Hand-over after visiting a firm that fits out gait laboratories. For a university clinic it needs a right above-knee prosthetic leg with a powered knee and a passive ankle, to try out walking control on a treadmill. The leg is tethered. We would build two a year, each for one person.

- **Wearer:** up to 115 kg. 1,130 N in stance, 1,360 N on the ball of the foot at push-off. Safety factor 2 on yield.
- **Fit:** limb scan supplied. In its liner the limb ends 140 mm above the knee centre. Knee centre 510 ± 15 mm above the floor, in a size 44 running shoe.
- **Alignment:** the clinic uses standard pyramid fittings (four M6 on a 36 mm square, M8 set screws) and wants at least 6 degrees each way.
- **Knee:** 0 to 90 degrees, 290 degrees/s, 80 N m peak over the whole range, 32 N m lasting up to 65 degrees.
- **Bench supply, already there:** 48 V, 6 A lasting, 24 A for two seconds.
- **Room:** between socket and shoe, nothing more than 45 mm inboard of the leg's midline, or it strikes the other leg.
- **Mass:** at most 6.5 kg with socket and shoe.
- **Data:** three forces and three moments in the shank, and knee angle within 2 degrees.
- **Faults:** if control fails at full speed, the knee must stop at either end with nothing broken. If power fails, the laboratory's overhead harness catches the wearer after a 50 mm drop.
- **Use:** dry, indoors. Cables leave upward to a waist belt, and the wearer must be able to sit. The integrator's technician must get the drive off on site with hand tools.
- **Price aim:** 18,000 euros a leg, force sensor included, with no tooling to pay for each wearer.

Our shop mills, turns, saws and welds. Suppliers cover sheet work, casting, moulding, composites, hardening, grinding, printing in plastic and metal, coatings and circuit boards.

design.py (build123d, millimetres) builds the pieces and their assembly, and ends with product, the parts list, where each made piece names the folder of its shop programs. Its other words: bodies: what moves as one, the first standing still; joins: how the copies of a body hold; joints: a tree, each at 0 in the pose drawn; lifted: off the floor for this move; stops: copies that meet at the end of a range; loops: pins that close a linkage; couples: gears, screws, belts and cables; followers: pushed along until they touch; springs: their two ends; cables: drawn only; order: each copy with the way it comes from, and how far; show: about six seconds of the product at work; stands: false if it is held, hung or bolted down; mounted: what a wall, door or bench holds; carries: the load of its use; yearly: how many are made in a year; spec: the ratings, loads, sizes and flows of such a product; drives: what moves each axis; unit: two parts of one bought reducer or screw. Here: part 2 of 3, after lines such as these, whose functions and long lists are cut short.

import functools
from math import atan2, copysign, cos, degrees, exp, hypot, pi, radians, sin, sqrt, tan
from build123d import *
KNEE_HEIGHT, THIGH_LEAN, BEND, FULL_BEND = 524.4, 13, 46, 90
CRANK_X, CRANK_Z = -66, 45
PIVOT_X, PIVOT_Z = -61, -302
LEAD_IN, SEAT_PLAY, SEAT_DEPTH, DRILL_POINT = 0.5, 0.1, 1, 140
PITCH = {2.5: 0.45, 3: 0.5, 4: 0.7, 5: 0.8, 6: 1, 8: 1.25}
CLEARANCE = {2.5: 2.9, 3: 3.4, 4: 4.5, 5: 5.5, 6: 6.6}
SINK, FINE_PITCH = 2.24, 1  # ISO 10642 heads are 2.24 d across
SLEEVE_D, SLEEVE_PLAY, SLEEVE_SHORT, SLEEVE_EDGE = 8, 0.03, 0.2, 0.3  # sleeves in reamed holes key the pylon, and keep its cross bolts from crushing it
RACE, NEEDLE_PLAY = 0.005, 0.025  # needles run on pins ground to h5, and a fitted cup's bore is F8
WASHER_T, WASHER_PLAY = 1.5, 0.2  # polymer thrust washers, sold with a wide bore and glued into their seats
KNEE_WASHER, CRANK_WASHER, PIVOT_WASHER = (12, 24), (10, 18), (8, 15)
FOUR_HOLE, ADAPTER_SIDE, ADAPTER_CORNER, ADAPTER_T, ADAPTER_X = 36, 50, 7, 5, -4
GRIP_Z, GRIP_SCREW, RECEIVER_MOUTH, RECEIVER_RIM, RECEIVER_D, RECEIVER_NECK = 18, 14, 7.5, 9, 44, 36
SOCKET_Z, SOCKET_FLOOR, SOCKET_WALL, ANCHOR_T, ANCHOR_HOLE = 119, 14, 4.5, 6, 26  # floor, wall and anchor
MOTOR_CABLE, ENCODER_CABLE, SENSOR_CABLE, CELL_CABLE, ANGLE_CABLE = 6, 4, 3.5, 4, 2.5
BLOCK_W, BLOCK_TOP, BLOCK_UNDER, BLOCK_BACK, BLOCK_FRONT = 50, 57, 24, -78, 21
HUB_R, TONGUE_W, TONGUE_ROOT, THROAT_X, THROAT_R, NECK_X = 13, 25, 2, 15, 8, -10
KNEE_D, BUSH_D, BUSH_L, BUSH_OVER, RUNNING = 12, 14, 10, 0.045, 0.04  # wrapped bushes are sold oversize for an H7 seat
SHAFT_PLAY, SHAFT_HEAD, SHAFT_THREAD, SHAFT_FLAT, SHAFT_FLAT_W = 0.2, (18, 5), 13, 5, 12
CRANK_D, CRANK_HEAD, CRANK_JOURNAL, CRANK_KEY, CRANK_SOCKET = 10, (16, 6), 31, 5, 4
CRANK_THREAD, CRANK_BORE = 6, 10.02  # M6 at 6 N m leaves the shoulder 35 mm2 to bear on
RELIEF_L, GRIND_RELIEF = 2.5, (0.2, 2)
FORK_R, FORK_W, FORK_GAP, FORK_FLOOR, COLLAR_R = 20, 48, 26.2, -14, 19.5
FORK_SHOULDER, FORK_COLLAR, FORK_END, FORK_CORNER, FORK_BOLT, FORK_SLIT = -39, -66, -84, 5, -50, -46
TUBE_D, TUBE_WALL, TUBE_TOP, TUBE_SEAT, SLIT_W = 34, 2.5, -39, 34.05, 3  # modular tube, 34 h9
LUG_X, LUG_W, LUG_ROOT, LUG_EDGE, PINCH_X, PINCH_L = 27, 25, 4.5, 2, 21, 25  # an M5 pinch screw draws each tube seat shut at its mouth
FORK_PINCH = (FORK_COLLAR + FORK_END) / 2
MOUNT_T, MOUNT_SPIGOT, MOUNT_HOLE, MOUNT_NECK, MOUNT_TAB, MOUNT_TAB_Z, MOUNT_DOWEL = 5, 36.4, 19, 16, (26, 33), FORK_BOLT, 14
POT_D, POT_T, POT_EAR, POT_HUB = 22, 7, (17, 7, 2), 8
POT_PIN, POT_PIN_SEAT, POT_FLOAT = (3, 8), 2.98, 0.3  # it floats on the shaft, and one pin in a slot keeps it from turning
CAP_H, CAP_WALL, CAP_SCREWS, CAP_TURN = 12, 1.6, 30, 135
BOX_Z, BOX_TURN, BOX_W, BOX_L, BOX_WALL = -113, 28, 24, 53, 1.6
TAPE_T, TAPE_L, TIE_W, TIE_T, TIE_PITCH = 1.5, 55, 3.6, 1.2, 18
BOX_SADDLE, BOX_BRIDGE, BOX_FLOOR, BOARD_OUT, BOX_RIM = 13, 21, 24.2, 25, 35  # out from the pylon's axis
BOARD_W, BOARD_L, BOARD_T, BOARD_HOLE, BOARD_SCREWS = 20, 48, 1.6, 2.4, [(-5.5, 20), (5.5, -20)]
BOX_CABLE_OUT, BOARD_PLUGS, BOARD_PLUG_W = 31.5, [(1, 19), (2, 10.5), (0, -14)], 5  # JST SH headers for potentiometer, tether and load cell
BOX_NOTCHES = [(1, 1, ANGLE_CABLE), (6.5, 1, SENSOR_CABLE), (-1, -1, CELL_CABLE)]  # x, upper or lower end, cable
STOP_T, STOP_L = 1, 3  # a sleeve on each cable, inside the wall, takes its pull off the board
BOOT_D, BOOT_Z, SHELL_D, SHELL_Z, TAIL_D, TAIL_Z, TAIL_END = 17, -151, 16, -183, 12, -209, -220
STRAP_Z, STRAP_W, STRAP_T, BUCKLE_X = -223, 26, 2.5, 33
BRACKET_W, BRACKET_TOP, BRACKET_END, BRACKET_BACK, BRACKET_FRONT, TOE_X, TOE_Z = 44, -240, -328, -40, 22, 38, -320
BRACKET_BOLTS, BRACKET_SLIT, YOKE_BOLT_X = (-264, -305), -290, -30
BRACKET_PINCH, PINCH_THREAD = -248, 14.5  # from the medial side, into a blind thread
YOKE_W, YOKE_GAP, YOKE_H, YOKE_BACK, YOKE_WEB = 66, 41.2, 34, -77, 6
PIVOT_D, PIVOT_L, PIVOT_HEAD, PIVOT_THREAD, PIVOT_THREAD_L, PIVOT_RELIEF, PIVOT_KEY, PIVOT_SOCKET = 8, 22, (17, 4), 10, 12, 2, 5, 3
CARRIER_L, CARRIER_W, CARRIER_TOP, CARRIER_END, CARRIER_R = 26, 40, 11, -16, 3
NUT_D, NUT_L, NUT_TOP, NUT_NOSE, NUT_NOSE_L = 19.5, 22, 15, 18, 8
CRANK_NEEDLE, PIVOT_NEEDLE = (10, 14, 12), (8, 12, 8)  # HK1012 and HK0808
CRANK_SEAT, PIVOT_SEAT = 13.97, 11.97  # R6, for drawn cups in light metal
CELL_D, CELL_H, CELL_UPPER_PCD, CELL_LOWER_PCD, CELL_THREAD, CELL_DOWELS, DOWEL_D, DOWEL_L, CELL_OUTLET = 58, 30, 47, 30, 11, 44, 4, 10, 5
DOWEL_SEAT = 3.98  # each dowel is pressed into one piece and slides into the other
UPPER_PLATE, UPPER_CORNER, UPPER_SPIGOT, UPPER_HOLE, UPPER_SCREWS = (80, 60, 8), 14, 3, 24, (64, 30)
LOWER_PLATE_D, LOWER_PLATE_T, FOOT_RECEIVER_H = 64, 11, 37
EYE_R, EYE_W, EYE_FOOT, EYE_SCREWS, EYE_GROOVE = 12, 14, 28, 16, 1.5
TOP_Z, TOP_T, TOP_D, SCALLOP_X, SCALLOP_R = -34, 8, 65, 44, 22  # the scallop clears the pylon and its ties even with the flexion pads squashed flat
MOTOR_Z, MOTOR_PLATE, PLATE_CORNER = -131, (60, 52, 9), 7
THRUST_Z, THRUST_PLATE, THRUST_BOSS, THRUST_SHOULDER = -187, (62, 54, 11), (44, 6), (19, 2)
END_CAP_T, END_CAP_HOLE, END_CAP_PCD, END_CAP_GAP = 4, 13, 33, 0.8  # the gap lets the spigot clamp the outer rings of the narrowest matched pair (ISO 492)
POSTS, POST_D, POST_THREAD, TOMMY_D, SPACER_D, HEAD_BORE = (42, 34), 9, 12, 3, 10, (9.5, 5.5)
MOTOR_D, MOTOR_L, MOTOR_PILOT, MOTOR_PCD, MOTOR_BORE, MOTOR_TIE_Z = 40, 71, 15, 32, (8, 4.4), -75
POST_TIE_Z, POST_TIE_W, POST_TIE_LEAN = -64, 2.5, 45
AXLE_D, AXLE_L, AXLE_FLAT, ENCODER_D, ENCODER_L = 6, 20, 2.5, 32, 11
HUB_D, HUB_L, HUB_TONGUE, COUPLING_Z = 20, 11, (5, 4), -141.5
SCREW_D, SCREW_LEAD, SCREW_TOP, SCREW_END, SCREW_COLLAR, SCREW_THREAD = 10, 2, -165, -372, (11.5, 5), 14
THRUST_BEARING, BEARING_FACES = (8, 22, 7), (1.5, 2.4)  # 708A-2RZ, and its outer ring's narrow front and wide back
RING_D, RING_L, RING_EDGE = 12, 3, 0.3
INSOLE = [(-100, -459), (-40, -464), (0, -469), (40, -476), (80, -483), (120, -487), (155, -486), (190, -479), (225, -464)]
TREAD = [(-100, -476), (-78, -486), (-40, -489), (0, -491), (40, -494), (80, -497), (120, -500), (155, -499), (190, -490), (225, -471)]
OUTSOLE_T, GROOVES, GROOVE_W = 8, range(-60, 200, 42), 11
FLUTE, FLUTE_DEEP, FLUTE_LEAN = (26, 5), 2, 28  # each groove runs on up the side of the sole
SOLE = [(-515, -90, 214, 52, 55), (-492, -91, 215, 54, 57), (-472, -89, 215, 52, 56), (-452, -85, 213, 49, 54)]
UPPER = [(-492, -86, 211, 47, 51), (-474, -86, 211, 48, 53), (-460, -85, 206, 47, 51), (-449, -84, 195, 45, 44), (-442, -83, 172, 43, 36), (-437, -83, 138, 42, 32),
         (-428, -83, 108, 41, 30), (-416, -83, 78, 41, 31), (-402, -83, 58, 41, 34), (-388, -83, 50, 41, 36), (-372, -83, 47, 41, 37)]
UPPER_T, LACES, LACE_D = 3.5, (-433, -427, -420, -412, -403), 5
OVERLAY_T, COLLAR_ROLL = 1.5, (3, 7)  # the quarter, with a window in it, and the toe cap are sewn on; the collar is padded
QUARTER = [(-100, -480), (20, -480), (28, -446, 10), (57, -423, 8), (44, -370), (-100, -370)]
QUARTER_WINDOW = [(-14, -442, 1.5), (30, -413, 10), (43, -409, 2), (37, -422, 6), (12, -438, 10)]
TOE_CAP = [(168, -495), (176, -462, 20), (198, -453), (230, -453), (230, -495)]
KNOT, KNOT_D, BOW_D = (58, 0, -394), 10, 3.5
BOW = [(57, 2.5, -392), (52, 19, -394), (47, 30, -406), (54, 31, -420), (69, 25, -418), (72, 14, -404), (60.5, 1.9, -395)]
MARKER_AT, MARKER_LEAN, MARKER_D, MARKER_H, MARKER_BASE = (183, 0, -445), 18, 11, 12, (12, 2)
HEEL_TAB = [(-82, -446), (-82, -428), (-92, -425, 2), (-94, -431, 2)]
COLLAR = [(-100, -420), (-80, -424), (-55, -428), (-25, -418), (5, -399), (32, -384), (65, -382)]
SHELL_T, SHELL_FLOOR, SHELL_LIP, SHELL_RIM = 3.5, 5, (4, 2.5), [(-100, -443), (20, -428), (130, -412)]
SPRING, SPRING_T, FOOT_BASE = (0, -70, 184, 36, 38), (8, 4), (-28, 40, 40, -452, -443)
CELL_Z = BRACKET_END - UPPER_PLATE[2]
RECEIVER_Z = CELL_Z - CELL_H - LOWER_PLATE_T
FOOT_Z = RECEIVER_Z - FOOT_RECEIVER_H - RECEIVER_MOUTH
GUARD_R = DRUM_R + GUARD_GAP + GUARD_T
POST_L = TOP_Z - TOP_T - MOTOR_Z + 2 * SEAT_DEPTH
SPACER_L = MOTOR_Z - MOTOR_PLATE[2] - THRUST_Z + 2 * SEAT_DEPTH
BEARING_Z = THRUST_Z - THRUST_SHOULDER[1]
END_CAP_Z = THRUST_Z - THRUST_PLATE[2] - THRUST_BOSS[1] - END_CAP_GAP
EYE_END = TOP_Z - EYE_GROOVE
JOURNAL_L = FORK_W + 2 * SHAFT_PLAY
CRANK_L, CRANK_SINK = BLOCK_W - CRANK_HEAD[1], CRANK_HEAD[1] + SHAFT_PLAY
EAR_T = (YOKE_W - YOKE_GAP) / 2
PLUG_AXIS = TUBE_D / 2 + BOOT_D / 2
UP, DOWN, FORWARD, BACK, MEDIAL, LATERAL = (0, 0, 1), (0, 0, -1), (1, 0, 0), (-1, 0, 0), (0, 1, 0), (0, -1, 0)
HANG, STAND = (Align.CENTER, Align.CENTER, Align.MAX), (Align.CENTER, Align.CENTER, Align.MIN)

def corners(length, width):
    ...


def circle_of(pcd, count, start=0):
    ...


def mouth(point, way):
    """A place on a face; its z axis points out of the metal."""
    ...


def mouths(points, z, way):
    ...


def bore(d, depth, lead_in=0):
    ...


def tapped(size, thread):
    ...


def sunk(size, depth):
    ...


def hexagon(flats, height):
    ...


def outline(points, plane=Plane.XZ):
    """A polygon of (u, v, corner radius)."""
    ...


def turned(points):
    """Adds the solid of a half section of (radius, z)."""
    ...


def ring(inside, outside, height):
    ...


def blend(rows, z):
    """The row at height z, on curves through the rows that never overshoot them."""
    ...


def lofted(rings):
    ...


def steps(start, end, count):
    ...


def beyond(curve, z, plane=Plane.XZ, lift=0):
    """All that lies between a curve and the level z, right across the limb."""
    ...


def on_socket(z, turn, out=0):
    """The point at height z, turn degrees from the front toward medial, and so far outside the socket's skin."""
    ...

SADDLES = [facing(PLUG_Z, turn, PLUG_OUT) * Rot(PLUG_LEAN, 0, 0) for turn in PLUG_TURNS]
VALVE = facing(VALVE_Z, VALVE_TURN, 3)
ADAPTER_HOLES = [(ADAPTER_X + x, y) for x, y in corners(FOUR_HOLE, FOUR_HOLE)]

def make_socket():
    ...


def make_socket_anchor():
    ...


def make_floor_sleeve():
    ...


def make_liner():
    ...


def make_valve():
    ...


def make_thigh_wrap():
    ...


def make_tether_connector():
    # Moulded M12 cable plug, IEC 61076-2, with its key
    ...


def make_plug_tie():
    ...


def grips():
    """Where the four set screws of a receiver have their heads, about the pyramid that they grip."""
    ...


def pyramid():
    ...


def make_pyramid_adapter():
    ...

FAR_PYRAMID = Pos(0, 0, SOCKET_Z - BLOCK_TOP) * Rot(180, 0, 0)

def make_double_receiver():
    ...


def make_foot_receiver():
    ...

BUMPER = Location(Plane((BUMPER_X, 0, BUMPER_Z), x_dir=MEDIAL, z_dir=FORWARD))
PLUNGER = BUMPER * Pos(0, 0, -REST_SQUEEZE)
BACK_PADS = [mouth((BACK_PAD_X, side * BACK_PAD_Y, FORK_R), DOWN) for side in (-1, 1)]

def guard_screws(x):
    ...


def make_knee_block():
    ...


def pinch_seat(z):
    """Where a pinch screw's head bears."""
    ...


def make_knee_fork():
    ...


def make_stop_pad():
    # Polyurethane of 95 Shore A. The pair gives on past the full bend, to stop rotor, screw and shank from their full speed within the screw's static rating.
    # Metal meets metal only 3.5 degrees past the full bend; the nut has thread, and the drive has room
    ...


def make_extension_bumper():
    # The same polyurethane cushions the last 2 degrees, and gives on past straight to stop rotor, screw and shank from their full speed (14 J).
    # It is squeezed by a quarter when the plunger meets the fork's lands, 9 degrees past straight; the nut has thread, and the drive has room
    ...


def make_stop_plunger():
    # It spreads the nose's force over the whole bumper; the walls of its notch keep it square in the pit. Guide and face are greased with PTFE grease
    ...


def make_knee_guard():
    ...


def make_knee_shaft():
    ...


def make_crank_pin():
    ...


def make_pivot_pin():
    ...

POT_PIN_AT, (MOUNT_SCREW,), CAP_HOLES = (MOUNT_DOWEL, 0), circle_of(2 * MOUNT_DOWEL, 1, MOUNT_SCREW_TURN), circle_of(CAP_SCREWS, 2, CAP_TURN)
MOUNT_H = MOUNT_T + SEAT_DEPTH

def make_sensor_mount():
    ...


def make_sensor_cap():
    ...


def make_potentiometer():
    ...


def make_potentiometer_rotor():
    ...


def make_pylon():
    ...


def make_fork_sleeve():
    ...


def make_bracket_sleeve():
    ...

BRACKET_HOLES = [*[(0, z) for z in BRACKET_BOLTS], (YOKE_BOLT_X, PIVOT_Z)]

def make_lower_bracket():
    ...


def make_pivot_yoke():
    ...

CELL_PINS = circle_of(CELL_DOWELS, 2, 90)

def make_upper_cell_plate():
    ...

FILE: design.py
def make_lower_cell_plate():
    with BuildPart() as plate:
        Cylinder(LOWER_PLATE_D / 2, LOWER_PLATE_T, align=STAND)
        chamfer(plate.edges().filter_by(GeomType.CIRCLE), LEAD_IN)
        with mouths(circle_of(CELL_LOWER_PCD, 6), 0, DOWN):
            sunk(5, LOWER_PLATE_T)
        with mouths(corners(FOUR_HOLE, FOUR_HOLE), 0, DOWN):
            bore(6, LOWER_PLATE_T)
        with mouths(CELL_PINS, 0, DOWN):
            bore(DOWEL_SEAT, LOWER_PLATE_T)
    return plate.part


OUTLET = Pos(CELL_D / 2 + CELL_OUTLET, 0, -CELL_H / 2) * Rot(0, 90, 0)


def make_load_cell():
    r = CELL_D / 2
    with BuildPart() as cell:
        turned([(5, 0), (r - 0.5, 0), (r, -0.5), (r, 5 - CELL_H), (r - 1, 5 - CELL_H), (r - 1, 4 - CELL_H), (r, 4 - CELL_H), (r, 0.5 - CELL_H), (r - 0.5, -CELL_H), (5, -CELL_H)])
        with Locations(OUTLET):
            Cylinder(4, 8, align=HANG)
        for pcd, z, way in ((CELL_UPPER_PCD, 0, UP), (CELL_LOWER_PCD, -CELL_H, DOWN)):
            with mouths(circle_of(pcd, 6), z, way):
                bore(5, CELL_THREAD)
            with mouths(CELL_PINS, z, way):
                bore(DOWEL_D + RUNNING, DOWEL_L / 2 + 1)
    return cell.part


def band(shapes, thickness):
    """The section of a band that is drawn tight round circles of (x, y, radius)."""
    def hull(grow):
        edges = []
        for a, b, c in zip(shapes[-1:] + shapes[:-1], shapes, shapes[1:] + shapes[:1]):
            come, go = (atan2(q[1] - p[1], q[0] - p[0]) - pi / 2 + atan2(p[2] - q[2], sqrt(hypot(q[0] - p[0], q[1] - p[1]) ** 2 - (p[2] - q[2]) ** 2)) for p, q in ((a, b), (b, c)))
            def on(s, turn):
                return (s[0] + (s[2] + grow) * cos(turn), s[1] + (s[2] + grow) * sin(turn), 0)
            edges += [Edge.make_three_point_arc(on(b, come), on(b, come + (go - come) % (2 * pi) / 2), on(b, go)), Edge.make_line(on(b, go), on(c, go))]
        return Wire(edges)
    return Face(hull(thickness), [hull(0)])


TAPE_R = TUBE_D / 2 + TAPE_T
TIE_Z = (-TIE_PITCH / 2, TIE_PITCH / 2)


def make_box_tie():
    # The box's frame: y along the pylon, z outward
    with BuildPart() as tie:
        extrude(Plane.XZ * band([(0, 0, TAPE_R), (BOX_W / 2 - 1, BOX_BRIDGE - 1, 1), (1 - BOX_W / 2, BOX_BRIDGE - 1, 1)], TIE_T), TIE_W / 2, both=True)
        with Locations((0, 0, -TAPE_R - TIE_T / 2)):
            Box(6, 6, 4.5, align=HANG)
    return tie.part


def make_junction_box():
    with BuildPart() as box:
        with BuildSketch(Plane.XY.offset(BOX_SADDLE)):
            RectangleRounded(BOX_W, BOX_L, 2.5)
        extrude(amount=BOX_RIM - BOX_SADDLE)
        Cylinder(TAPE_R, BOX_L, rotation=(90, 0, 0), mode=Mode.SUBTRACT)
        with BuildSketch(Plane.XY.offset(BOX_FLOOR)):
            RectangleRounded(BOX_W - 2 * BOX_WALL, BOX_L - 2 * BOX_WALL, 1)
        extrude(amount=BOX_RIM, mode=Mode.SUBTRACT)
        with mouths(BOARD_SCREWS + [(-x, y) for x, y in BOARD_SCREWS], BOARD_OUT, UP):
            Cylinder(2.6, BOARD_OUT - BOX_FLOOR, align=HANG)
        with mouths(BOARD_SCREWS, BOARD_OUT, UP):
            bore(1.7, 5.3)
        with Locations(*[(0, y, BOX_BRIDGE) for y in TIE_Z]):
            Box(BOX_W, TIE_W + 0.8, TIE_T + 0.4, align=STAND, mode=Mode.SUBTRACT)
        for x, end, d in BOX_NOTCHES:
            with BuildSketch(Plane.XZ.offset(-end * BOX_L / 2)):
                with Locations((x, BOX_RIM)):
                    SlotCenterToCenter(2 * (BOX_RIM - BOX_CABLE_OUT), d + 0.4, rotation=90)
            extrude(amount=BOX_WALL + 0.2, both=True, mode=Mode.SUBTRACT)
    return box.part


def make_junction_lid():
    with BuildPart() as lid:
        with BuildSketch():
            RectangleRounded(BOX_W, BOX_L, 2.5)
        extrude(amount=BOX_WALL)
        chamfer(lid.faces().sort_by(Axis.Z)[-1].edges(), 0.6)
        with Locations(*[(x * (BOX_W / 2 - BOX_WALL - 0.9), 0, 0) for x in (-1, 1)]):
            Box(1.2, BOX_L / 2, 1.5, align=HANG)
        with mouths(BOARD_SCREWS, 0, UP):
            Cylinder(2.4, BOX_RIM - BOARD_OUT - BOARD_T, align=HANG)
        with mouths(BOARD_SCREWS, BOX_WALL, UP):
            bore(BOARD_HOLE, BOX_RIM)
    return lid.part


def make_junction_board():
    with BuildPart() as board:
        with BuildSketch():
            Rectangle(BOARD_W, BOARD_L)
            with Locations(*BOARD_SCREWS):
                Circle(BOARD_HOLE / 2, mode=Mode.SUBTRACT)
        extrude(amount=BOARD_T)
    return board.part


def make_cell_socket():
    length = BOOT_Z - SHELL_Z
    with BuildPart() as boot:
        turned([(0, 0), (BOOT_D / 2, 0), (BOOT_D / 2, length - 6, 3), (BOOT_D / 2 - 3, length), (0, length)])
    return boot.part


def make_cell_plug():
    with BuildPart() as plug:
        turned([(0, 0), (0, TAIL_END - SHELL_Z), (TAIL_D / 2, TAIL_END - SHELL_Z, 2), (TAIL_D / 2, TAIL_Z - SHELL_Z), (SHELL_D / 2, TAIL_Z - SHELL_Z, 1), (SHELL_D / 2, -3), (SHELL_D / 2 - 1, -3), (SHELL_D / 2 - 1, 0)])
    return plug.part


PLUG_XY = (PLUG_AXIS * sin(radians(BOX_TURN)), -PLUG_AXIS * cos(radians(BOX_TURN)))


def make_strap():
    with BuildPart() as strap:
        extrude(band([(0, 0, TUBE_D / 2), (*PLUG_XY, TAIL_D / 2), (21, -24, CELL_CABLE / 2 + 1)], STRAP_T), STRAP_W / 2, both=True)
        with BuildSketch(Plane.XY):
            with Locations((BUCKLE_X - 7, -2)):
                RectangleRounded(12, 20, 4, rotation=14)
        extrude(amount=STRAP_W / 2 + 1, both=True)
    return strap.part


# ---------------------------------------------------------------- drive

POST_HOLES, EYE_HOLES, MOTOR_HOLES, END_CAP_HOLES = corners(*POSTS), circle_of(EYE_SCREWS, 2), circle_of(MOTOR_PCD, 4), circle_of(END_CAP_PCD, 4)


def make_drive_eye():
    with BuildPart() as eye:
        with BuildSketch(Plane.XZ):
            with BuildLine():
                Polyline((EYE_R, 0), (EYE_FOOT / 2, EYE_END), (-EYE_FOOT / 2, EYE_END), (-EYE_R, 0))
                ThreePointArc((-EYE_R, 0), (0, EYE_R), (EYE_R, 0))
            make_face()
        extrude(amount=EYE_W / 2, both=True)
        with Locations(*[mouth((0, side * EYE_W / 2, 0), (0, side, 0)) for side in (-1, 1)]):
            bore(CRANK_WASHER[1] + SEAT_PLAY, SEAT_DEPTH)
            with Locations((0, 0, -SEAT_DEPTH)):
                bore(CRANK_SEAT, EYE_W, LEAD_IN)
        with mouths(EYE_HOLES, EYE_END, DOWN):
            tapped(5, POST_THREAD)
    return eye.part

def make_top_plate():
    with BuildPart() as plate:
        with BuildSketch() as plan:
            Circle(TOP_D / 2)
            with Locations((SCALLOP_X, 0)):
                Circle(SCALLOP_R, mode=Mode.SUBTRACT)
            fillet([v for v in plan.vertices() if v.X > 0], 3)
        extrude(amount=-TOP_T)
        Box(2 * TOP_D, EYE_W + SEAT_PLAY, EYE_GROOVE, align=HANG, mode=Mode.SUBTRACT)
        with mouths(POST_HOLES, -TOP_T, DOWN):
            bore(POST_D + SEAT_PLAY, SEAT_DEPTH)
            bore(CLEARANCE[5], TOP_T)
        with mouths(EYE_HOLES, -TOP_T, DOWN):
            sunk(5, TOP_T)
    return plate.part


def make_motor_plate():
    length, width, t = MOTOR_PLATE
    with BuildPart() as plate:
        with BuildSketch():
            RectangleRounded(length, width, PLATE_CORNER)
        extrude(amount=-t)
        bore(MOTOR_PILOT, t, LEAD_IN)
        with mouths(POST_HOLES, 0, UP):
            bore(POST_D + SEAT_PLAY, SEAT_DEPTH)
            bore(CLEARANCE[5], t)
        with mouths(POST_HOLES, -t, DOWN):
            bore(SPACER_D + SEAT_PLAY, SEAT_DEPTH)
        with mouths(MOTOR_HOLES, -t, DOWN):
            bore(*MOTOR_BORE)
            bore(CLEARANCE[4], t)
    return plate.part


END_CAP_THREAD = 10


def make_thrust_plate():
    length, width, t = THRUST_PLATE
    depth = t + THRUST_BOSS[1]
    with BuildPart() as plate:
        with BuildSketch():
            RectangleRounded(length, width, PLATE_CORNER)
        extrude(amount=-t)
        Cylinder(THRUST_BOSS[0] / 2, depth, align=HANG)
        bore(THRUST_SHOULDER[0], depth)
        with mouths([(0, 0)], -depth, DOWN):
            bore(THRUST_BEARING[1], depth - THRUST_SHOULDER[1], LEAD_IN)
        with mouths(END_CAP_HOLES, -depth, DOWN):
            tapped(4, END_CAP_THREAD)
        with mouths(POST_HOLES, 0, UP):
            bore(SPACER_D + SEAT_PLAY, SEAT_DEPTH)
        with mouths(POST_HOLES, -t, DOWN):
            bore(*HEAD_BORE)
            bore(CLEARANCE[5], t)
    return plate.part


END_CAP_SPIGOT = BEARING_Z - 2 * THRUST_BEARING[2] - END_CAP_Z


def make_bearing_cap():
    # It bears on the outer rings alone; its four screws are tightened crosswise to 1.2 N m
    r, spigot, shoulder = THRUST_BOSS[0] / 2, (THRUST_BEARING[1] - SEAT_PLAY) / 2, THRUST_SHOULDER[0] / 2
    with BuildPart() as cap:
        turned([(END_CAP_HOLE / 2, -END_CAP_T), (r - LEAD_IN, -END_CAP_T), (r, LEAD_IN - END_CAP_T), (r, 0), (spigot, 0), (spigot, END_CAP_SPIGOT - 0.3),
                (spigot - 0.3, END_CAP_SPIGOT), (shoulder, END_CAP_SPIGOT), (shoulder, 0), (END_CAP_HOLE / 2, 0)])
        with mouths(END_CAP_HOLES, -END_CAP_T, DOWN):
            sunk(4, END_CAP_T)
    return cap.part


def sleeve(inside, outside, length, edge=LEAD_IN):
    turned([(inside / 2, 0), (outside / 2 - edge, 0), (outside / 2, edge), (outside / 2, length - edge), (outside / 2 - edge, length), (inside / 2, length)])


def make_post():
    with BuildPart() as post:
        sleeve(0, POST_D, POST_L)
        with Locations(mouth((0, 0, 0), DOWN), mouth((0, 0, POST_L), UP)):
            tapped(5, POST_THREAD)
        with Locations(mouth((POST_D / 2, 0, POST_L / 2), FORWARD)):
            bore(TOMMY_D, POST_D)  # for a tommy bar
    return post.part


def make_spacer():
    with BuildPart() as spacer:
        sleeve(CLEARANCE[5], SPACER_D, SPACER_L)
    return spacer.part


def make_preload_ring():
    # The journal nut, at 5 N m, presses it on the inner rings and shuts the gap that their maker ground between them: that sets the pair's preload
    with BuildPart() as part:
        sleeve(THRUST_BEARING[0] + SEAT_PLAY, RING_D, RING_L, RING_EDGE)
    return part.part


def make_nut_carrier():
    with BuildPart() as carrier:
        with BuildSketch(Plane.XY.offset(CARRIER_END)):
            RectangleRounded(CARRIER_L, CARRIER_W, CARRIER_R)
        extrude(amount=CARRIER_TOP - CARRIER_END)
        with mouths([(0, 0)], CARRIER_TOP, UP):
            bore(NUT_D + SEAT_PLAY, CARRIER_TOP - NUT_TOP + NUT_L, LEAD_IN)
            bore(NUT_NOSE, CARRIER_TOP - CARRIER_END)
        with Locations(*[mouth((0, side * CARRIER_W / 2, 0), (0, side, 0)) for side in (-1, 1)]):
            bore(PIVOT_WASHER[1] + SEAT_PLAY, SEAT_DEPTH)
            with Locations((0, 0, -SEAT_DEPTH)):
                bore(PIVOT_SEAT, CARRIER_W / 2, LEAD_IN)
    return carrier.part


TERMINAL = (0, -MOTOR_D / 2 - 3, MOTOR_L - 4)


def make_motor():
    r = MOTOR_D / 2
    with BuildPart() as motor:
        pilot = (MOTOR_PILOT - RUNNING) / 2
        turned([(0, -2), (pilot, -2), (pilot, 0), (r - 0.5, 0), (r, 0.5), (r, MOTOR_L - 9), (r - 0.4, MOTOR_L - 9), (r - 0.4, MOTOR_L, 1), (0, MOTOR_L)])
        with Locations((TERMINAL[0], TERMINAL[1] + 1.5, TERMINAL[2])):
            Box(10, 9, 7)
        Hole(AXLE_D / 2 + 0.05)
        with mouths(MOTOR_HOLES, 0, DOWN):
            bore(4, 7)
    return motor.part


def make_motor_shaft():
    with BuildPart() as shaft:
        with Locations((0, 0, -AXLE_L)):
            Cylinder(AXLE_D / 2, AXLE_L + MOTOR_L + ENCODER_L - 3, align=STAND)
        with Locations((AXLE_FLAT + 1, 0, -AXLE_L)):
            Box(2, AXLE_D, AXLE_L - 6, align=STAND, mode=Mode.SUBTRACT)
    return shaft.part


ENCODER_PLUG = (12, -ENCODER_D / 2 - 6, 1.5)


def make_encoder():
    with BuildPart() as encoder:
        turned([(AXLE_D / 2 + 0.5, 0), (ENCODER_D / 2, 0), (ENCODER_D / 2, ENCODER_L, 1.5), (0, ENCODER_L), (0, ENCODER_L - 2), (AXLE_D / 2 + 0.5, ENCODER_L - 2)])
        with Locations((ENCODER_PLUG[0] - 2, ENCODER_PLUG[1] + 5, ENCODER_PLUG[2])):
            Box(10, 16, 7, align=STAND)
    return encoder.part


def make_coupling_hub():
    with BuildPart() as hub:
        Cylinder(HUB_D / 2, HUB_L + HUB_TONGUE[1], align=HANG)
        with Locations(*[(side * (HUB_D + HUB_TONGUE[0]) / 2, 0, -HUB_L) for side in (-1, 1)]):
            Box(HUB_D, HUB_D, HUB_L, align=HANG, mode=Mode.SUBTRACT)
        bore(AXLE_D + RUNNING, HUB_L)
        with Locations(mouth((HUB_D / 2, 0, -HUB_L / 2), FORWARD)):
            bore(4, HUB_D / 2)
    return hub.part


def make_coupling_disc():
    with BuildPart() as disc:
        Cylinder(HUB_D / 2, HUB_L, align=HANG)
        Box(HUB_TONGUE[0], HUB_D, HUB_TONGUE[1] + 0.3, align=HANG, mode=Mode.SUBTRACT)
        with Locations((0, 0, -HUB_L)):
            Box(HUB_D, HUB_TONGUE[0], HUB_TONGUE[1] + 0.3, align=STAND, mode=Mode.SUBTRACT)
    return disc.part


COLLAR_Z = BEARING_Z - 2 * THRUST_BEARING[2]


def make_ball_screw():
    # The ball track is left plain
    r, seat, collar = SCREW_D / 2, THRUST_BEARING[0] / 2, SCREW_COLLAR[0] / 2
    with BuildPart() as screw:
        turned([(0, SCREW_END), (r - 1, SCREW_END), (r, SCREW_END + 1), (r, COLLAR_Z - SCREW_COLLAR[1]), (collar, COLLAR_Z - SCREW_COLLAR[1]), (collar, COLLAR_Z), (seat, COLLAR_Z),
                (seat, BEARING_Z + SCREW_THREAD), (AXLE_D / 2, BEARING_Z + SCREW_THREAD), (AXLE_D / 2, SCREW_TOP - LEAD_IN), (AXLE_D / 2 - LEAD_IN, SCREW_TOP), (0, SCREW_TOP)])
        with Locations((0, AXLE_FLAT + 1, SCREW_TOP)):
            Box(AXLE_D, 2, HUB_L - 1, align=HANG, mode=Mode.SUBTRACT)
    return screw.part


def make_ball_nut():
    r, shoulder = NUT_D / 2, NUT_TOP - NUT_L
    with BuildPart() as nut:
        turned([(0, shoulder - NUT_NOSE_L), (NUT_NOSE / 2, shoulder - NUT_NOSE_L), (NUT_NOSE / 2, shoulder), (r, shoulder), (r, NUT_TOP), (0, NUT_TOP)])
        Hole(SCREW_D / 2 + 0.05)
        with Locations(*[(side * r, 0, NUT_TOP) for side in (-1, 1)]):
            Box(2.5, NUT_D, NUT_TOP - CARRIER_TOP, align=HANG, mode=Mode.SUBTRACT)
    return nut.part


# One tie holds the motor's cable to the motor and another the encoder's to a post; they take the flexing off the terminals: x, y, radius
MOTOR_TIED = (0, -(MOTOR_D + MOTOR_CABLE) / 2 - 0.3, MOTOR_CABLE / 2 + 0.3)
TIED_POST, POST_TIED = POST_HOLES[2], (0, -(POST_D + ENCODER_CABLE) / 2 - 0.3, ENCODER_CABLE / 2 + 0.7)


def make_motor_tie():
    with BuildPart() as tie:
        extrude(band([(0, 0, MOTOR_D / 2), MOTOR_TIED], TIE_T), 2.4, both=True)
        with Locations((0, MOTOR_D / 2 + 2.8, 0)):
            Box(7, 4.5, 7)
    return tie.part


def make_post_tie():
    # It lies aslant, as the cable crosses the post
    with BuildPart() as tie:
        extrude(band([(0, 0, POST_D / 2), POST_TIED], TIE_T), POST_D, both=True)
        Box(4 * POST_D, 4 * POST_D, POST_TIE_W, rotation=(0, POST_TIE_LEAN, 0), mode=Mode.INTERSECT)
        with Locations((-POST_D / 2 - 2.2, 0, (POST_D + TIE_T) / 2 * tan(radians(POST_TIE_LEAN)))):
            Box(3.6, 4.5, 4.5)
    return tie.part


def make_inner_ring():
    return ring(THRUST_BEARING[0], 12.5, THRUST_BEARING[2])


def make_outer_ring():
    # Its wide back is up. The two backs meet, so that each bearing takes the thrust one way
    r, w = THRUST_BEARING[1] / 2, THRUST_BEARING[2]
    front, back = (r - face for face in BEARING_FACES)
    with BuildPart() as part:
        turned([(6.3, 0.3), (front, 0.3), (front, 0), (r, 0), (r, w), (back, w), (back, w - 0.3), (6.3, w - 0.3)])
    return part.part


# ---------------------------------------------------------------- foot and shoe

def on_last(row, turn, inset=0):
    z, back, front, heel, fore = row
    c, s = (copysign(abs(v) ** (2 / 2.7), v) for v in (cos(radians(turn)), sin(radians(turn))))
    t = min(max((c + 0.5) / 1.0, 0), 1)
    return ((back + front) / 2 + ((front - back) / 2 - inset) * c, (heel + (fore - heel) * t * t * (3 - 2 * t) - inset) * s, z)


def last(rows, inset=0):
    """A solid through the rows of a last; with an inset, the room inside it, which is open at the top."""
    levels = [z for a, b in zip(rows, rows[1:]) for z in steps(a[0], b[0], 2)[:-1]] + [rows[-1][0]]
    drop = [inset * 0.8] * (len(levels) - 1) + [-inset / 4]
    return lofted([[on_last((z - down, *blend(rows, z)[1:]), turn, inset) for turn in steps(5, 365, 36)[:-1]] for z, down in zip(levels, drop)])


def across(points):
    """All that lies within a polygon of (x, z), right across the shoe."""
    with BuildPart() as prism:
        extrude(outline(points), 70, both=True)
    return prism.part


def cord(path, d):
    return Solid.sweep(Face(Wire.make_circle(d / 2, Plane(path @ 0, z_dir=path % 0))), path)


def make_shoe_upper():
    with BuildPart() as upper:
        add(last(UPPER))
        overlay = last(UPPER, -OVERLAY_T)
        add((overlay & across(QUARTER)) - across(QUARTER_WINDOW))
        add(overlay & across(TOE_CAP))
        add(last(UPPER, -COLLAR_ROLL[0]) & beyond(COLLAR, -360, lift=-COLLAR_ROLL[1]))
        for z in LACES:
            add(cord(Edge.make_three_point_arc(*[on_last(blend(UPPER, z - down), turn, inset) for turn, down, inset in ((-36, 2, 1), (0, 0, -0.8), (36, 2, 1))]), LACE_D))
        add(last(UPPER, UPPER_T), mode=Mode.SUBTRACT)
        add(beyond(COLLAR, -360), mode=Mode.SUBTRACT)
        extrude(outline(HEEL_TAB), 7, both=True)
        add(beyond(INSOLE, -520), mode=Mode.SUBTRACT)
    return upper.part


def grooves():
    for x in GROOVES:
        z = blend(TREAD, x)[1] - OUTSOLE_T
        extrude(outline([(x - GROOVE_W, z - 3), (x + GROOVE_W, z - 3), (x - 2, z + OUTSOLE_T - 1, 3)]), 70, both=True, mode=Mode.SUBTRACT)


def make_shoe_midsole():
    with BuildPart() as sole:
        add(last(SOLE))
        add(beyond(INSOLE, -440), mode=Mode.SUBTRACT)
        add(beyond(TREAD, -530), mode=Mode.SUBTRACT)
        with BuildSketch(Plane.XZ):
            with Locations(*[(x - 2, blend(TREAD, x)[1]) for x in GROOVES[:-1]]):
                SlotOverall(*FLUTE, rotation=-FLUTE_LEAN)
        add(extrude(amount=70, both=True, mode=Mode.PRIVATE) - last(SOLE, FLUTE_DEEP), mode=Mode.SUBTRACT)
    return sole.part


def make_shoe_outsole():
    with BuildPart() as sole:
        add(last(SOLE))
        add(beyond(TREAD, -440), mode=Mode.SUBTRACT)
        add(beyond(TREAD, -530, lift=-OUTSOLE_T), mode=Mode.SUBTRACT)
        grooves()
    return sole.part


def make_lace_bow():
    with BuildPart() as bow:
        with Locations(KNOT):
            Sphere(KNOT_D / 2)
        for side in (-1, 1):
            add(cord(Edge.make_spline([Vector(x, side * y, z) for x, y, z in BOW]), BOW_D))
    return bow.part


def make_toe_marker():
    with BuildPart() as marker:
        Cylinder(MARKER_BASE[0] / 2, MARKER_BASE[1], align=STAND)
        Cylinder(MARKER_D / 5, MARKER_H, align=STAND)
        with Locations((0, 0, MARKER_H)):
            Sphere(MARKER_D / 2)
    return marker.part


SPRING_TOP = [(x, z + SHELL_FLOOR + SPRING_T[0] - (SPRING_T[0] - SPRING_T[1]) * min(max(x / SPRING[2], 0), 1)) for x, z in INSOLE]


def spring_plan(inset=0):
    return lofted([[on_last((z, *SPRING[1:]), turn, inset) for turn in steps(5, 365, 36)[:-1]] for z in (-495, -435)])


def foot_base():
    back, front, width, seat, _ = FOOT_BASE
    with BuildSketch(Plane.XY.offset(seat)) as plan:
        with Locations(((back + front) / 2, 0)):
            RectangleRounded(front - back, width, 12)
    return plan.sketch


def make_foot_spring():
    with BuildPart() as spring:
        add(spring_plan())
        add(beyond(SPRING_TOP, -420), mode=Mode.SUBTRACT)
        extrude(foot_base(), -12)
        add(beyond(INSOLE, -520, lift=SHELL_FLOOR), mode=Mode.SUBTRACT)
    return spring.part


def make_foot_shell():
    # It fills the shoe, and a lip all round grips the spring's edge
    with BuildPart() as room:
        add(last(UPPER, UPPER_T + SHELL_T))
        add(beyond(SPRING_TOP, -520, lift=SHELL_LIP[1]), mode=Mode.SUBTRACT)
    with BuildPart() as throat:
        add(spring_plan(SHELL_LIP[0]))
        add(beyond(SPRING_TOP, -520, lift=-1), mode=Mode.SUBTRACT)
        add(beyond(SPRING_TOP, -420, lift=SHELL_LIP[1] + 1), mode=Mode.SUBTRACT)
    with BuildPart() as shell:
        add(last(UPPER, UPPER_T))
        add(beyond(INSOLE, -520), mode=Mode.SUBTRACT)
        for hollow in (room.part, throat.part, make_foot_spring(), beyond(SHELL_RIM, -360)):
            add(hollow, mode=Mode.SUBTRACT)
    return shell.part


def make_foot_pyramid():
    seat, top = FOOT_BASE[3:]
    with BuildPart() as base:
        extrude(foot_base(), top - seat)
        chamfer(base.faces().sort_by(Axis.Z)[-1].edges(), 1.5)
        with Locations((0, 0, top)):
            Cylinder(RECEIVER_NECK / 2, FOOT_Z + ADAPTER_T - top, align=STAND)
        with Locations((0, 0, FOOT_Z)):
            add(pyramid())
    return base.part


# ---------------------------------------------------------------- standard parts

def shank(d, start, length):
    return [(0, -length), (0.4 * d, -length), (d / 2, 0.1 * d - length), (d / 2, start)]


@functools.cache
def screw(kind, d, length):
    """ISO 4762 cap, ISO 7380 button, ISO 10642 countersunk, ISO 4026 set and pan-head screws."""
    key = {2.2: 1.5, 2.5: 2, 3: 2.5, 4: 3, 5: 4, 6: 5, 8: 6}[d]
    with BuildPart() as part:
        if kind == "cap":
            r, top = {4: 3.5, 5: 4.25}[d], d
            turned([*shank(d, 0, length), (r, 0), (r, 0.9 * d), (r - 0.1 * d, d), (0, d)])
        elif kind == "button":
            r, top, key = {2.2: (2.1, 1.8, 1.5), 4: (3.8, 2.2, 2.5), 5: (4.75, 2.75, 3), 6: (5.25, 3.3, 4)}[d]
            turned([*shank(d, 0, length), (r, 0), (r, 0.15 * top), (0.72 * r, 0.8 * top, 0.6 * r), (0.42 * r, top), (0, top)])
        elif kind == "sunk":
            top, key = 0, {2.5: 1.5, 3: 2, 4: 2.5, 5: 3, 6: 4}[d]
            turned([*shank(d, (1 - SINK) * d / 2, length), (SINK * d / 2, 0), (0, 0)])
        else:
            top, key = 0, d / 2
            turned([*shank(d, 0, length), (0, 0)])
        with Locations((0, 0, top)):
            add(hexagon(key, -0.4 * d), mode=Mode.SUBTRACT)
    return part.part


@functools.cache
def nut(d, flats, height, collar=0):
    with BuildPart() as part:
        add(hexagon(flats, height))
        if collar:
            Cylinder(0.46 * flats, collar, align=STAND)
        Hole(d / 2)
    return part.part


def make_dowel(d=DOWEL_D, length=DOWEL_L):
    with BuildPart() as dowel:
        sleeve(0, d, length, d / 10)
    return dowel.part


def needle_bearing(shaft, outside, width):
    return ring(shaft + NEEDLE_PLAY, outside, width)


# ---------------------------------------------------------------- places

THIGH = Pos(0, 0, KNEE_HEIGHT) * Rot(0, -THIGH_LEAN, 0)
SHANK = THIGH * Rot(0, BEND, 0)


def spot(frame, *point):
    return (frame * Pos(*point)).position


KNEE, CRANK, PIVOT = spot(THIGH, 0, 0, 0), spot(THIGH, CRANK_X, 0, CRANK_Z), spot(SHANK, PIVOT_X, 0, PIVOT_Z)
DRIVE = Pos(CRANK) * Rot(0, degrees(atan2(CRANK.X - PIVOT.X, CRANK.Z - PIVOT.Z)), 0)
CARRIER = DRIVE * Pos(0, 0, -(CRANK - PIVOT).length)
SIDEWAYS = Rot(90, 0, 0)  # z lateral, y up the limb
MOUNT = SHANK * SIDEWAYS * Pos(0, 0, FORK_W / 2)
BOX = SHANK * Pos(0, 0, BOX_Z) * Rot(0, 0, BOX_TURN) * SIDEWAYS
KNEE_PYRAMID = THIGH * Pos(ADAPTER_X, 0, BLOCK_TOP)
FOOT = SHANK * Pos(0, 0, FOOT_Z)
MARKER = Pos(MARKER_AT) * Rot(0, MARKER_LEAN, 0)  # on the shank
PLUGS = [saddle * Rot(-90, 0, 0) for saddle in SADDLES]  # on the thigh, faces up
UPPER_HUB = DRIVE * Pos(0, 0, COUPLING_Z)
LOWER_HUB = DRIVE * Pos(0, 0, COUPLING_Z - 3 * HUB_L) * Rot(0, 0, 90) * Rot(180, 0, 0)


def each(frame, points, z, way):
    return [frame * mouth((x, y, z), way) for x, y in points]


def pair(frame, y):
    """Two places on the y axis, lateral first, with z outward."""
    return [frame * mouth((0, side * y, 0), (0, side, 0)) for side in (-1, 1)]


if __name__ == "__main__":
    adapter, connector, pad, pivot_pin, post, spacer = make_pyramid_adapter(), make_tether_connector(), make_stop_pad(), make_pivot_pin(), make_post(), make_spacer()
    hub, inner_ring, outer_ring, dowel, box_tie = make_coupling_hub(), make_inner_ring(), make_outer_ring(), make_dowel(), make_box_tie()
    bush, needle, plug_tie, washer = ring(KNEE_D, BUSH_D + BUSH_OVER, BUSH_L), needle_bearing(*PIVOT_NEEDLE), make_plug_tie(), ring(6.4, 12, 1.6)
    knee_washer, crank_washer, pivot_washer = (ring(bore_d + WASHER_PLAY, outside, WASHER_T) for bore_d, outside in (KNEE_WASHER, CRANK_WASHER, PIVOT_WASHER))
    stops = [BOX * mouth((x, end * (BOX_L / 2 - BOX_WALL), BOX_CABLE_OUT), (0, -end, 0)) * ring(d, d + 2 * STOP_T, STOP_L) for x, end, d in BOX_NOTCHES]
    floor_sleeve, bracket_sleeve = make_floor_sleeve(), make_bracket_sleeve()
    bolt_ends = [SHANK * mouth((0, FORK_W / 2, FORK_BOLT), MEDIAL), *[SHANK * mouth((x, BRACKET_W / 2, z), MEDIAL) for x, z in BRACKET_HOLES]]
    bearings = [DRIVE * Pos(0, 0, BEARING_Z) * Rot(180, 0, 0), DRIVE * Pos(0, 0, COLLAR_Z)]  # back to back
    assembly = Compound(children=[
        THIGH * make_socket(),  # Socket-1
        THIGH * Pos(ADAPTER_X, 0, SOCKET_Z + SOCKET_FLOOR) * make_socket_anchor(),  # Socket anchor-1
        *[place * floor_sleeve for place in each(THIGH, ADAPTER_HOLES, SOCKET_Z, UP)],  # Floor sleeve
        THIGH * make_liner(),  # Liner-1
        THIGH * VALVE * make_valve(),  # Suction valve-1
        THIGH * make_thigh_wrap(),  # Thigh wrap-1
        THIGH * PLUGS[0] * connector,  # Motor connector-1
        THIGH * PLUGS[1] * connector,  # Encoder connector-1
        THIGH * PLUGS[2] * connector,  # Sensor connector-1
        *[THIGH * saddle * plug_tie for saddle in SADDLES],  # Plug tie
        *[place * adapter for place in (KNEE_PYRAMID, KNEE_PYRAMID * FAR_PYRAMID)],  # Pyramid adapter
        *[place * screw("sunk", 6, 25) for place in each(THIGH, ADAPTER_HOLES, SOCKET_Z - ADAPTER_T, DOWN)],  # Socket screw
        *[place * screw("sunk", 6, 16) for place in each(THIGH, ADAPTER_HOLES, BLOCK_TOP + ADAPTER_T, UP)],  # Pyramid screw
        KNEE_PYRAMID * make_double_receiver(),  # Double receiver-1
        *[place * grip * screw("set", 8, GRIP_SCREW) for place in (KNEE_PYRAMID, KNEE_PYRAMID * FAR_PYRAMID, FOOT) for grip in grips()],  # Alignment screw
        THIGH * make_knee_block(),  # Knee block-1
        THIGH * SIDEWAYS * Pos(0, 0, JOURNAL_L / 2) * make_knee_shaft(),  # Knee shaft-1
        THIGH * Pos(0, 0, SHAFT_FLAT + 12) * screw("set", 6, 12),  # Shaft set screw-1
        THIGH * mouth((0, JOURNAL_L / 2, 0), MEDIAL) * ring(8.4, 16, 1.6),  # Shaft washer-1
        THIGH * mouth((0, JOURNAL_L / 2 + 1.6, 0), MEDIAL) * nut(8, 13, 6.8, 9.2),  # Shaft nut-1
        *[place * knee_washer for place in pair(THIGH, TONGUE_W / 2 - SEAT_DEPTH)],  # Knee washer
        THIGH * mouth((CRANK_X, CRANK_HEAD[1] - BLOCK_W / 2, CRANK_Z), LATERAL) * make_crank_pin(),  # Crank pin-1
        THIGH * SIDEWAYS * Pos(0, 0, FORK_W / 2 + MOUNT_H) * make_potentiometer_rotor(),  # Potentiometer rotor-1
        SHANK * make_knee_fork(),  # Knee fork-1
        *[place * bush for place in pair(SHANK, FORK_W / 2 - BUSH_L)],  # Knee bush
        *[THIGH * place * pad for place in BACK_PADS],  # Stop pad
        SHANK * BUMPER * make_extension_bumper(),  # Extension bumper-1
        SHANK * PLUNGER * make_stop_plunger(),  # Stop plunger-1
        SHANK * make_knee_guard(),  # Knee guard-1
        *[SHANK * place * screw("sunk", 3, 12) for place in guard_screws(GUARD_R)],  # Guard screw
        MOUNT * make_sensor_mount(),  # Sensor mount-1
        MOUNT * Pos(0, 0, MOUNT_H) * make_potentiometer(),  # Potentiometer-1
        MOUNT * Pos(*POT_PIN_AT, MOUNT_H + POT_EAR[2] + 1 - POT_PIN[1]) * make_dowel(*POT_PIN),  # Potentiometer pin-1
        MOUNT * Pos(*MOUNT_SCREW, MOUNT_H) * screw("sunk", 3, 12),  # Mount screw-1
        MOUNT * Pos(0, 0, MOUNT_T) * make_sensor_cap(),  # Sensor cap-1
        *[place * screw("sunk", 2.5, 16) for place in each(MOUNT, CAP_HOLES, MOUNT_T + CAP_H, UP)],  # Cap screw
        SHANK * make_pylon(),  # Pylon-1
        MOUNT * Pos(0, FORK_BOLT, MOUNT_T) * screw("button", 6, 65),  # Fork bolt-1

        SHANK * mouth((0, (SLEEVE_SHORT - FORK_W) / 2, FORK_BOLT), MEDIAL) * make_fork_sleeve(),  # Fork sleeve-1
        *[SHANK * mouth((0, (SLEEVE_SHORT - BRACKET_W) / 2, z), MEDIAL) * bracket_sleeve for z in BRACKET_BOLTS],  # Bracket sleeve
        *[SHANK * pinch_seat(z) * screw("cap", 5, PINCH_L) for z in (FORK_PINCH, BRACKET_PINCH)],  # Pinch screw
        *[SHANK * mouth((x, -BRACKET_W / 2, z), LATERAL) * screw("button", 6, 55) for x, z in BRACKET_HOLES],  # Bracket bolt
        *[place * washer for place in bolt_ends],  # Bolt washer
        *[place * Pos(0, 0, 1.6) * nut(6, 10, 5.2, 7) for place in bolt_ends],  # Bolt nut
        SHANK * Pos(0, 0, BOX_Z - TAPE_L / 2) * ring(TUBE_D, 2 * TAPE_R, TAPE_L),  # Pylon tape-1
        BOX * make_junction_box(),  # Junction box-1
        BOX * Pos(0, 0, BOARD_OUT) * make_junction_board(),  # Junction board-1
        stops[0],  # Angle cable stop-1
        stops[1],  # Sensor cable stop-1
        stops[2],  # Cell cable stop-1
        BOX * Pos(0, 0, BOX_RIM) * make_junction_lid(),  # Junction lid-1
        *[place * screw("button", 2.2, 16) for place in each(BOX, BOARD_SCREWS, BOX_RIM + BOX_WALL, UP)],  # Lid screw
        *[BOX * Pos(0, y, 0) * box_tie for y in TIE_Z],  # Box tie
        SHANK * Pos(*PLUG_XY, SHELL_Z) * make_cell_socket(),  # Cell socket-1
        SHANK * Pos(*PLUG_XY, SHELL_Z) * make_cell_plug(),  # Cell plug-1
        SHANK * Pos(0, 0, STRAP_Z) * make_strap(),  # Strap-1
        SHANK * make_lower_bracket(),  # Lower bracket-1
        SHANK * Pos(PIVOT_X, 0, PIVOT_Z) * make_pivot_yoke(),  # Pivot yoke-1
        *[place * pivot_pin for place in pair(SHANK * Pos(PIVOT_X, 0, PIVOT_Z), YOKE_W / 2)],  # Pivot pin
        SHANK * Pos(0, 0, CELL_Z) * make_upper_cell_plate(),  # Upper cell plate-1
        *[place * screw("sunk", 5, 16) for place in each(SHANK, corners(*UPPER_SCREWS), CELL_Z, DOWN)],  # Plate screw
        SHANK * Pos(0, 0, CELL_Z) * make_load_cell(),  # Load cell-1
        *[place * screw("sunk", 5, 16) for place in each(SHANK, circle_of(CELL_UPPER_PCD, 6), BRACKET_END, UP)],  # Upper cell screw
        *[SHANK * Pos(x, y, z - DOWEL_L / 2) * dowel for z in (CELL_Z, CELL_Z - CELL_H) for x, y in CELL_PINS],  # Dowel
        MOUNT * Pos(0, MOUNT_DOWEL, -DOWEL_L / 2) * dowel,  # Dowel-5
        SHANK * Pos(0, 0, RECEIVER_Z) * make_lower_cell_plate(),  # Lower cell plate-1
        *[place * screw("sunk", 5, 20) for place in each(SHANK, circle_of(CELL_LOWER_PCD, 6), RECEIVER_Z, DOWN)],  # Lower cell screw
        FOOT * make_foot_receiver(),  # Foot receiver-1
        *[place * screw("sunk", 6, 14) for place in each(SHANK, corners(FOUR_HOLE, FOUR_HOLE), RECEIVER_Z - ADAPTER_T, DOWN)],  # Receiver screw
        SHANK * make_foot_pyramid(),  # Foot pyramid-1
        SHANK * make_foot_spring(),  # Foot spring-1
        SHANK * make_foot_shell(),  # Foot shell-1
        SHANK * make_shoe_upper(),  # Shoe upper-1
        SHANK * make_shoe_midsole(),  # Shoe midsole-1
        SHANK * make_shoe_outsole(),  # Shoe outsole-1
        SHANK * make_lace_bow(),  # Shoe lace-1
        SHANK * MARKER * make_toe_marker(),  # Toe marker-1
        DRIVE * make_drive_eye(),  # Drive eye-1
        DRIVE * mouth((0, -CRANK_NEEDLE[2] / 2, 0), MEDIAL) * needle_bearing(*CRANK_NEEDLE),  # Crank bearing-1
        *[place * crank_washer for place in pair(DRIVE, EYE_W / 2 - SEAT_DEPTH)],  # Crank washer
        DRIVE * Pos(0, 0, TOP_Z) * make_top_plate(),  # Top plate-1
        *[place * screw("sunk", 5, 16) for place in each(DRIVE, EYE_HOLES, TOP_Z - TOP_T, DOWN)],  # Eye screw
        *[place * screw("button", 5, 16) for place in each(DRIVE, POST_HOLES, TOP_Z, UP)],  # Post screw
        *[DRIVE * Pos(x, y, MOTOR_Z - SEAT_DEPTH) * post for x, y in POST_HOLES],  # Post
        DRIVE * Pos(0, 0, MOTOR_Z) * make_motor_plate(),  # Motor plate-1
        DRIVE * Pos(0, 0, MOTOR_Z) * make_motor(),  # Motor-1
        DRIVE * Pos(0, 0, MOTOR_Z) * make_motor_shaft(),  # Motor shaft-1
        DRIVE * Pos(0, 0, MOTOR_Z + MOTOR_L) * make_encoder(),  # Encoder-1
        DRIVE * Pos(0, 0, MOTOR_TIE_Z) * make_motor_tie(),  # Motor tie-1
        DRIVE * Pos(*TIED_POST, POST_TIE_Z) * make_post_tie(),  # Post tie-1
        *[place * screw("cap", 4, 10) for place in each(DRIVE, MOTOR_HOLES, MOTOR_Z - MOTOR_PLATE[2] + MOTOR_BORE[1], DOWN)],  # Motor screw
        *[place * hub for place in (UPPER_HUB, LOWER_HUB)],  # Coupling hub
        UPPER_HUB * Pos(0, 0, -HUB_L) * make_coupling_disc(),  # Coupling disc-1
        *[place * mouth((AXLE_FLAT + 6, 0, -HUB_L / 2), FORWARD) * screw("set", 4, 6) for place in (UPPER_HUB, LOWER_HUB)],  # Hub screw
        *[DRIVE * Pos(x, y, THRUST_Z - SEAT_DEPTH) * spacer for x, y in POST_HOLES],  # Spacer
        DRIVE * Pos(0, 0, THRUST_Z) * make_thrust_plate(),  # Thrust plate-1
        *[place * screw("cap", 5, 70) for place in each(DRIVE, POST_HOLES, THRUST_Z - THRUST_PLATE[2] + HEAD_BORE[1], DOWN)],  # Tie bolt
        *[place * outer_ring for place in bearings],  # Thrust bearing outer
        *[place * inner_ring for place in bearings],  # Thrust bearing inner
        DRIVE * Pos(0, 0, END_CAP_Z) * make_bearing_cap(),  # Bearing cap-1
        *[place * screw("sunk", 4, 12) for place in each(DRIVE, END_CAP_HOLES, END_CAP_Z - END_CAP_T, DOWN)],  # Bearing cap screw
        DRIVE * Pos(0, 0, BEARING_Z) * make_preload_ring(),  # Preload ring-1
        DRIVE * Pos(0, 0, BEARING_Z + RING_L) * nut(8, 13, 6.8, 9.2),  # Journal nut-1
        DRIVE * make_ball_screw(),  # Ball screw-1
        CARRIER * make_ball_nut(),  # Ball nut-1
        CARRIER * make_nut_carrier(),  # Nut carrier-1
        *[place * needle for place in pair(CARRIER, CARRIER_W / 2 - SEAT_DEPTH - PIVOT_NEEDLE[2])],  # Pivot bearing
        *[place * pivot_washer for place in pair(CARRIER, CARRIER_W / 2 - SEAT_DEPTH)],  # Pivot washer
    ])


# ---------------------------------------------------------------- product

def copies(name, first, last=None):
    return [f"{name}-{k}" for k in (range(first, last + 1) if last else range(1, first + 1))]


def one(*names):
    return [f"{name}-1" for name in names]


def way(frame, direction):
    return spot(frame, *direction) - frame.position


def made(name, material, finish, *threads):
    return {name: {"folder": name.lower().replace(" ", "_"), "material": material, "finish": finish, **({"threads": [t for group in threads for t in group]} if threads else {})}}


def threads(places, d, depth, pitch=None, male=False, start=0):
    return [{"male": male, "d": d, "pitch": pitch or PITCH[d], "from": spot(p, 0, 0, -start), "to": spot(p, 0, 0, -depth)} for p in places]


def put(names, frame=None, direction=UP, travel=30, **more):
    return {"put": [names] if isinstance(names, str) else names, **({"from": way(frame, direction), "travel": travel} if frame else {}), **more}


def drive_line(bend):
    """From the lower pivot to the crank pin, as the thigh sees it."""
    return Vector(CRANK_X, 0, CRANK_Z) - spot(Rot(0, bend, 0), PIVOT_X, 0, PIVOT_Z)


def drive_lean(bend):
    return degrees(atan2(drive_line(bend).X, drive_line(bend).Z))


def lying(run):
    d, *points = run
    return [on_socket(z, turn, d / 2 + 0.3 + sum(lift)) for z, turn, *lift in points]


def route(d, finish, *legs):
    """A cable through points on its bodies; each point heads from the one before to the one after, unless it has a heading of its own."""
    points = [(body, spot(frame, *p[:3]), way(frame, p[3]) if p[3:] else None) for body, frame, *run in legs for p in run]
    near = [(points[max(k - 1, 0)][1], p[1], points[min(k + 1, len(points) - 1)][1]) for k, p in enumerate(points)]
    headings = [sum((leg.normalized() for leg in (b - a, c - b) if leg.length), Vector()) for a, b, c in near]
    return {"d": d, "finish": finish, "through": [[body, p, (own or heading).normalized()] for (body, p, own), heading in zip(points, headings)]}


ALU, STRONG_ALU, CASE_STEEL, TOUGH_STEEL, FREE_STAINLESS = "aluminium 6061-T6", "aluminium 7075-T6", "case-hardening steel 16MnCr5", "alloy steel 42CrMo4", "stainless steel 303"
PALE, GREY, BLACK = "#a9a9b0 anodised", "#7d7d7a anodised", "#1e1e22 anodised"
MOTOR = "brushed DC motor 40 x 71, 24 V 150 W, 30 mNm/A, with 500-count encoder"
BALL_SCREW = "ground ball screw 10 x 2, end machined, with high-speed nut (d x n 140,000; 2.5 kN dynamic, 4 kN static) and wipers"
BEARING = "angular contact bearing 708A-2RZ 8x22x7, sealed and greased, sold as a matched back-to-back pair (DB), ground for 100 N of preload"
COUPLING = "Oldham coupling 20 x 33, bores 6, 1.2 N m, balanced for 20,000 rpm"
POTENTIOMETER = "hollow-shaft potentiometer 10 k, 5 V"
CARBON_FOOT = "low-profile carbon foot, size 27, with pyramid"
SHOE = "running shoe, right, size 44"
CELL_CONNECTOR = "screened 16-pin inline connector 5 V, plug and socket"
GRIPS = threads(grips(), 8, GRIP_SCREW - 5)
TETHER_PLUGS = one("Motor connector", "Encoder connector", "Sensor connector")
CABLE_STOPS = one("Angle cable stop", "Sensor cable stop", "Cell cable stop")

pieces = {
    **made("Socket", "PA12", "#1d1f28 paint"),
    **made("Socket anchor", "stainless steel 304", "stainless steel"),
    **made("Floor sleeve", STRONG_ALU, "aluminium"),
    **made("Knee block", STRONG_ALU, PALE, threads([mouth((CRANK_X, BLOCK_W / 2, CRANK_Z), MEDIAL)], CRANK_THREAD, CRANK_L - CRANK_JOURNAL)),
    **made("Knee fork", STRONG_ALU, GREY),
    **made("Knee shaft", CASE_STEEL, "blackened steel"),
    **made("Crank pin", CASE_STEEL, "blackened steel", threads([Pos()], CRANK_THREAD, CRANK_L, male=True, start=CRANK_JOURNAL + RELIEF_L)),
    **made("Stop pad", "TPU", "black rubber"),
    **made("Extension bumper", "TPU", "black rubber"),
    **made("Stop plunger", TOUGH_STEEL, "blackened steel"),
    **made("Knee guard", "PA12", "black plastic"),
    **made("Sensor mount", ALU, PALE),
    **made("Sensor cap", "PA12", "#b4b4b0 plastic"),
    **made("Pylon", ALU, GREY),
    **made("Fork sleeve", FREE_STAINLESS, "stainless steel"),
    **made("Bracket sleeve", FREE_STAINLESS, "stainless steel"),
    **made("Junction box", "PA12", "black plastic"),
    **made("Junction lid", "PA12", "black plastic"),
    **made("Junction board", "FR4", "green plastic"),
    **made("Lower bracket", ALU, PALE),
    **made("Pivot yoke", STRONG_ALU, BLACK, threads(pair(Pos(), YOKE_W / 2), PIVOT_THREAD, EAR_T, FINE_PITCH)),
    **made("Pivot pin", CASE_STEEL, "nickel", threads([Pos()], PIVOT_THREAD, PIVOT_THREAD_L, FINE_PITCH, True, PIVOT_RELIEF)),
    **made("Upper cell plate", STRONG_ALU, PALE),
    **made("Lower cell plate", STRONG_ALU, PALE),
    **made("Drive eye", STRONG_ALU, PALE),
    **made("Top plate", ALU, PALE),
    **made("Post", ALU, BLACK),
    **made("Motor plate", ALU, "aluminium"),
    **made("Spacer", ALU, "aluminium"),
    **made("Thrust plate", ALU, BLACK),
    **made("Bearing cap", STRONG_ALU, BLACK),
    **made("Preload ring", FREE_STAINLESS, "stainless steel"),
    **made("Nut carrier", STRONG_ALU, BLACK),
    "Liner": {"bought": "silicone prosthetic liner, 3 mm, with suction seal rings", "material": "silicone", "finish": "#55585e rubber", "grams": 340},
    "Suction valve": {"bought": "socket expulsion valve 14", "finish": "black plastic", "grams": 6},
    "Thigh wrap": {"bought": "cohesive elastic band, 100 wide", "material": "fabric", "finish": "#a6d2a4 fabric", "flexible": True, "grams": 25},
    "Motor connector": {"bought": "M12 L-coded cable plug 63 V, four pins of 16 A", "finish": "black plastic", "grams": 16},
    "Encoder connector": {"bought": "M12 8-pin cable plug 30 V 2 A", "finish": "black plastic", "grams": 14},
    "Sensor connector": {"bought": "screened M12 12-pin cable plug 30 V 1.5 A", "finish": "black plastic", "grams": 14},
    "Plug tie": {"bought": "cable tie 3.6 x 100", "material": "PA6", "finish": "black plastic", "flexible": True, "grams": 0.5},
    **{stop[:-2]: {"bought": f"glue-lined shrink sleeve for {d} cable", "material": "rubber", "finish": "black rubber", "grams": 0.1} for stop, (*_, d) in zip(CABLE_STOPS, BOX_NOTCHES)},
    "Pyramid adapter": {"bought": "four-hole pyramid adapter, titanium, 150 kg, aligns 7 degrees each way", "material": "titanium", "finish": "stainless steel", "grams": 62},
    "Double receiver": {"bought": "double pyramid receiver, titanium, 150 kg, aligns 7 degrees each way", "material": "titanium", "finish": "#34343e paint", "grams": 115,
                        "threads": GRIPS + threads([FAR_PYRAMID * g for g in grips()], 8, GRIP_SCREW - 5)},
    "Foot receiver": {"bought": "four-hole pyramid receiver, titanium, 150 kg, aligns 7 degrees each way", "material": "titanium", "finish": "stainless steel", "grams": 95, "threads": GRIPS},
    "Potentiometer": {"bought": POTENTIOMETER, "finish": "black plastic", "grams": 5},
    "Potentiometer rotor": {"bought": POTENTIOMETER, "finish": "white plastic", "grams": 1},
    "Knee bush": {"bought": "composite plain bush 12x14x10", "finish": "bronze", "grams": 3},
    "Knee washer": {"bought": "polymer thrust washer 12x24x1.5", "finish": "dark grey plastic", "grams": 0.7},
    "Crank washer": {"bought": "polymer thrust washer 10x18x1.5", "finish": "dark grey plastic", "grams": 0.4},
    "Pivot washer": {"bought": "polymer thrust washer 8x15x1.5", "finish": "dark grey plastic", "grams": 0.3},
    "Crank bearing": {"bought": "needle bearing HK1012 10x14x12", "finish": "steel", "grams": 5},
    "Pivot bearing": {"bought": "needle bearing HK0808 8x12x8", "finish": "steel", "grams": 3},
    "Pylon tape": {"bought": "self-adhesive rubber tape", "material": "rubber", "finish": "black rubber", "grams": 10},
    "Box tie": {"bought": "cable tie 3.6 x 200", "material": "PA6", "finish": "white plastic", "flexible": True, "grams": 1},
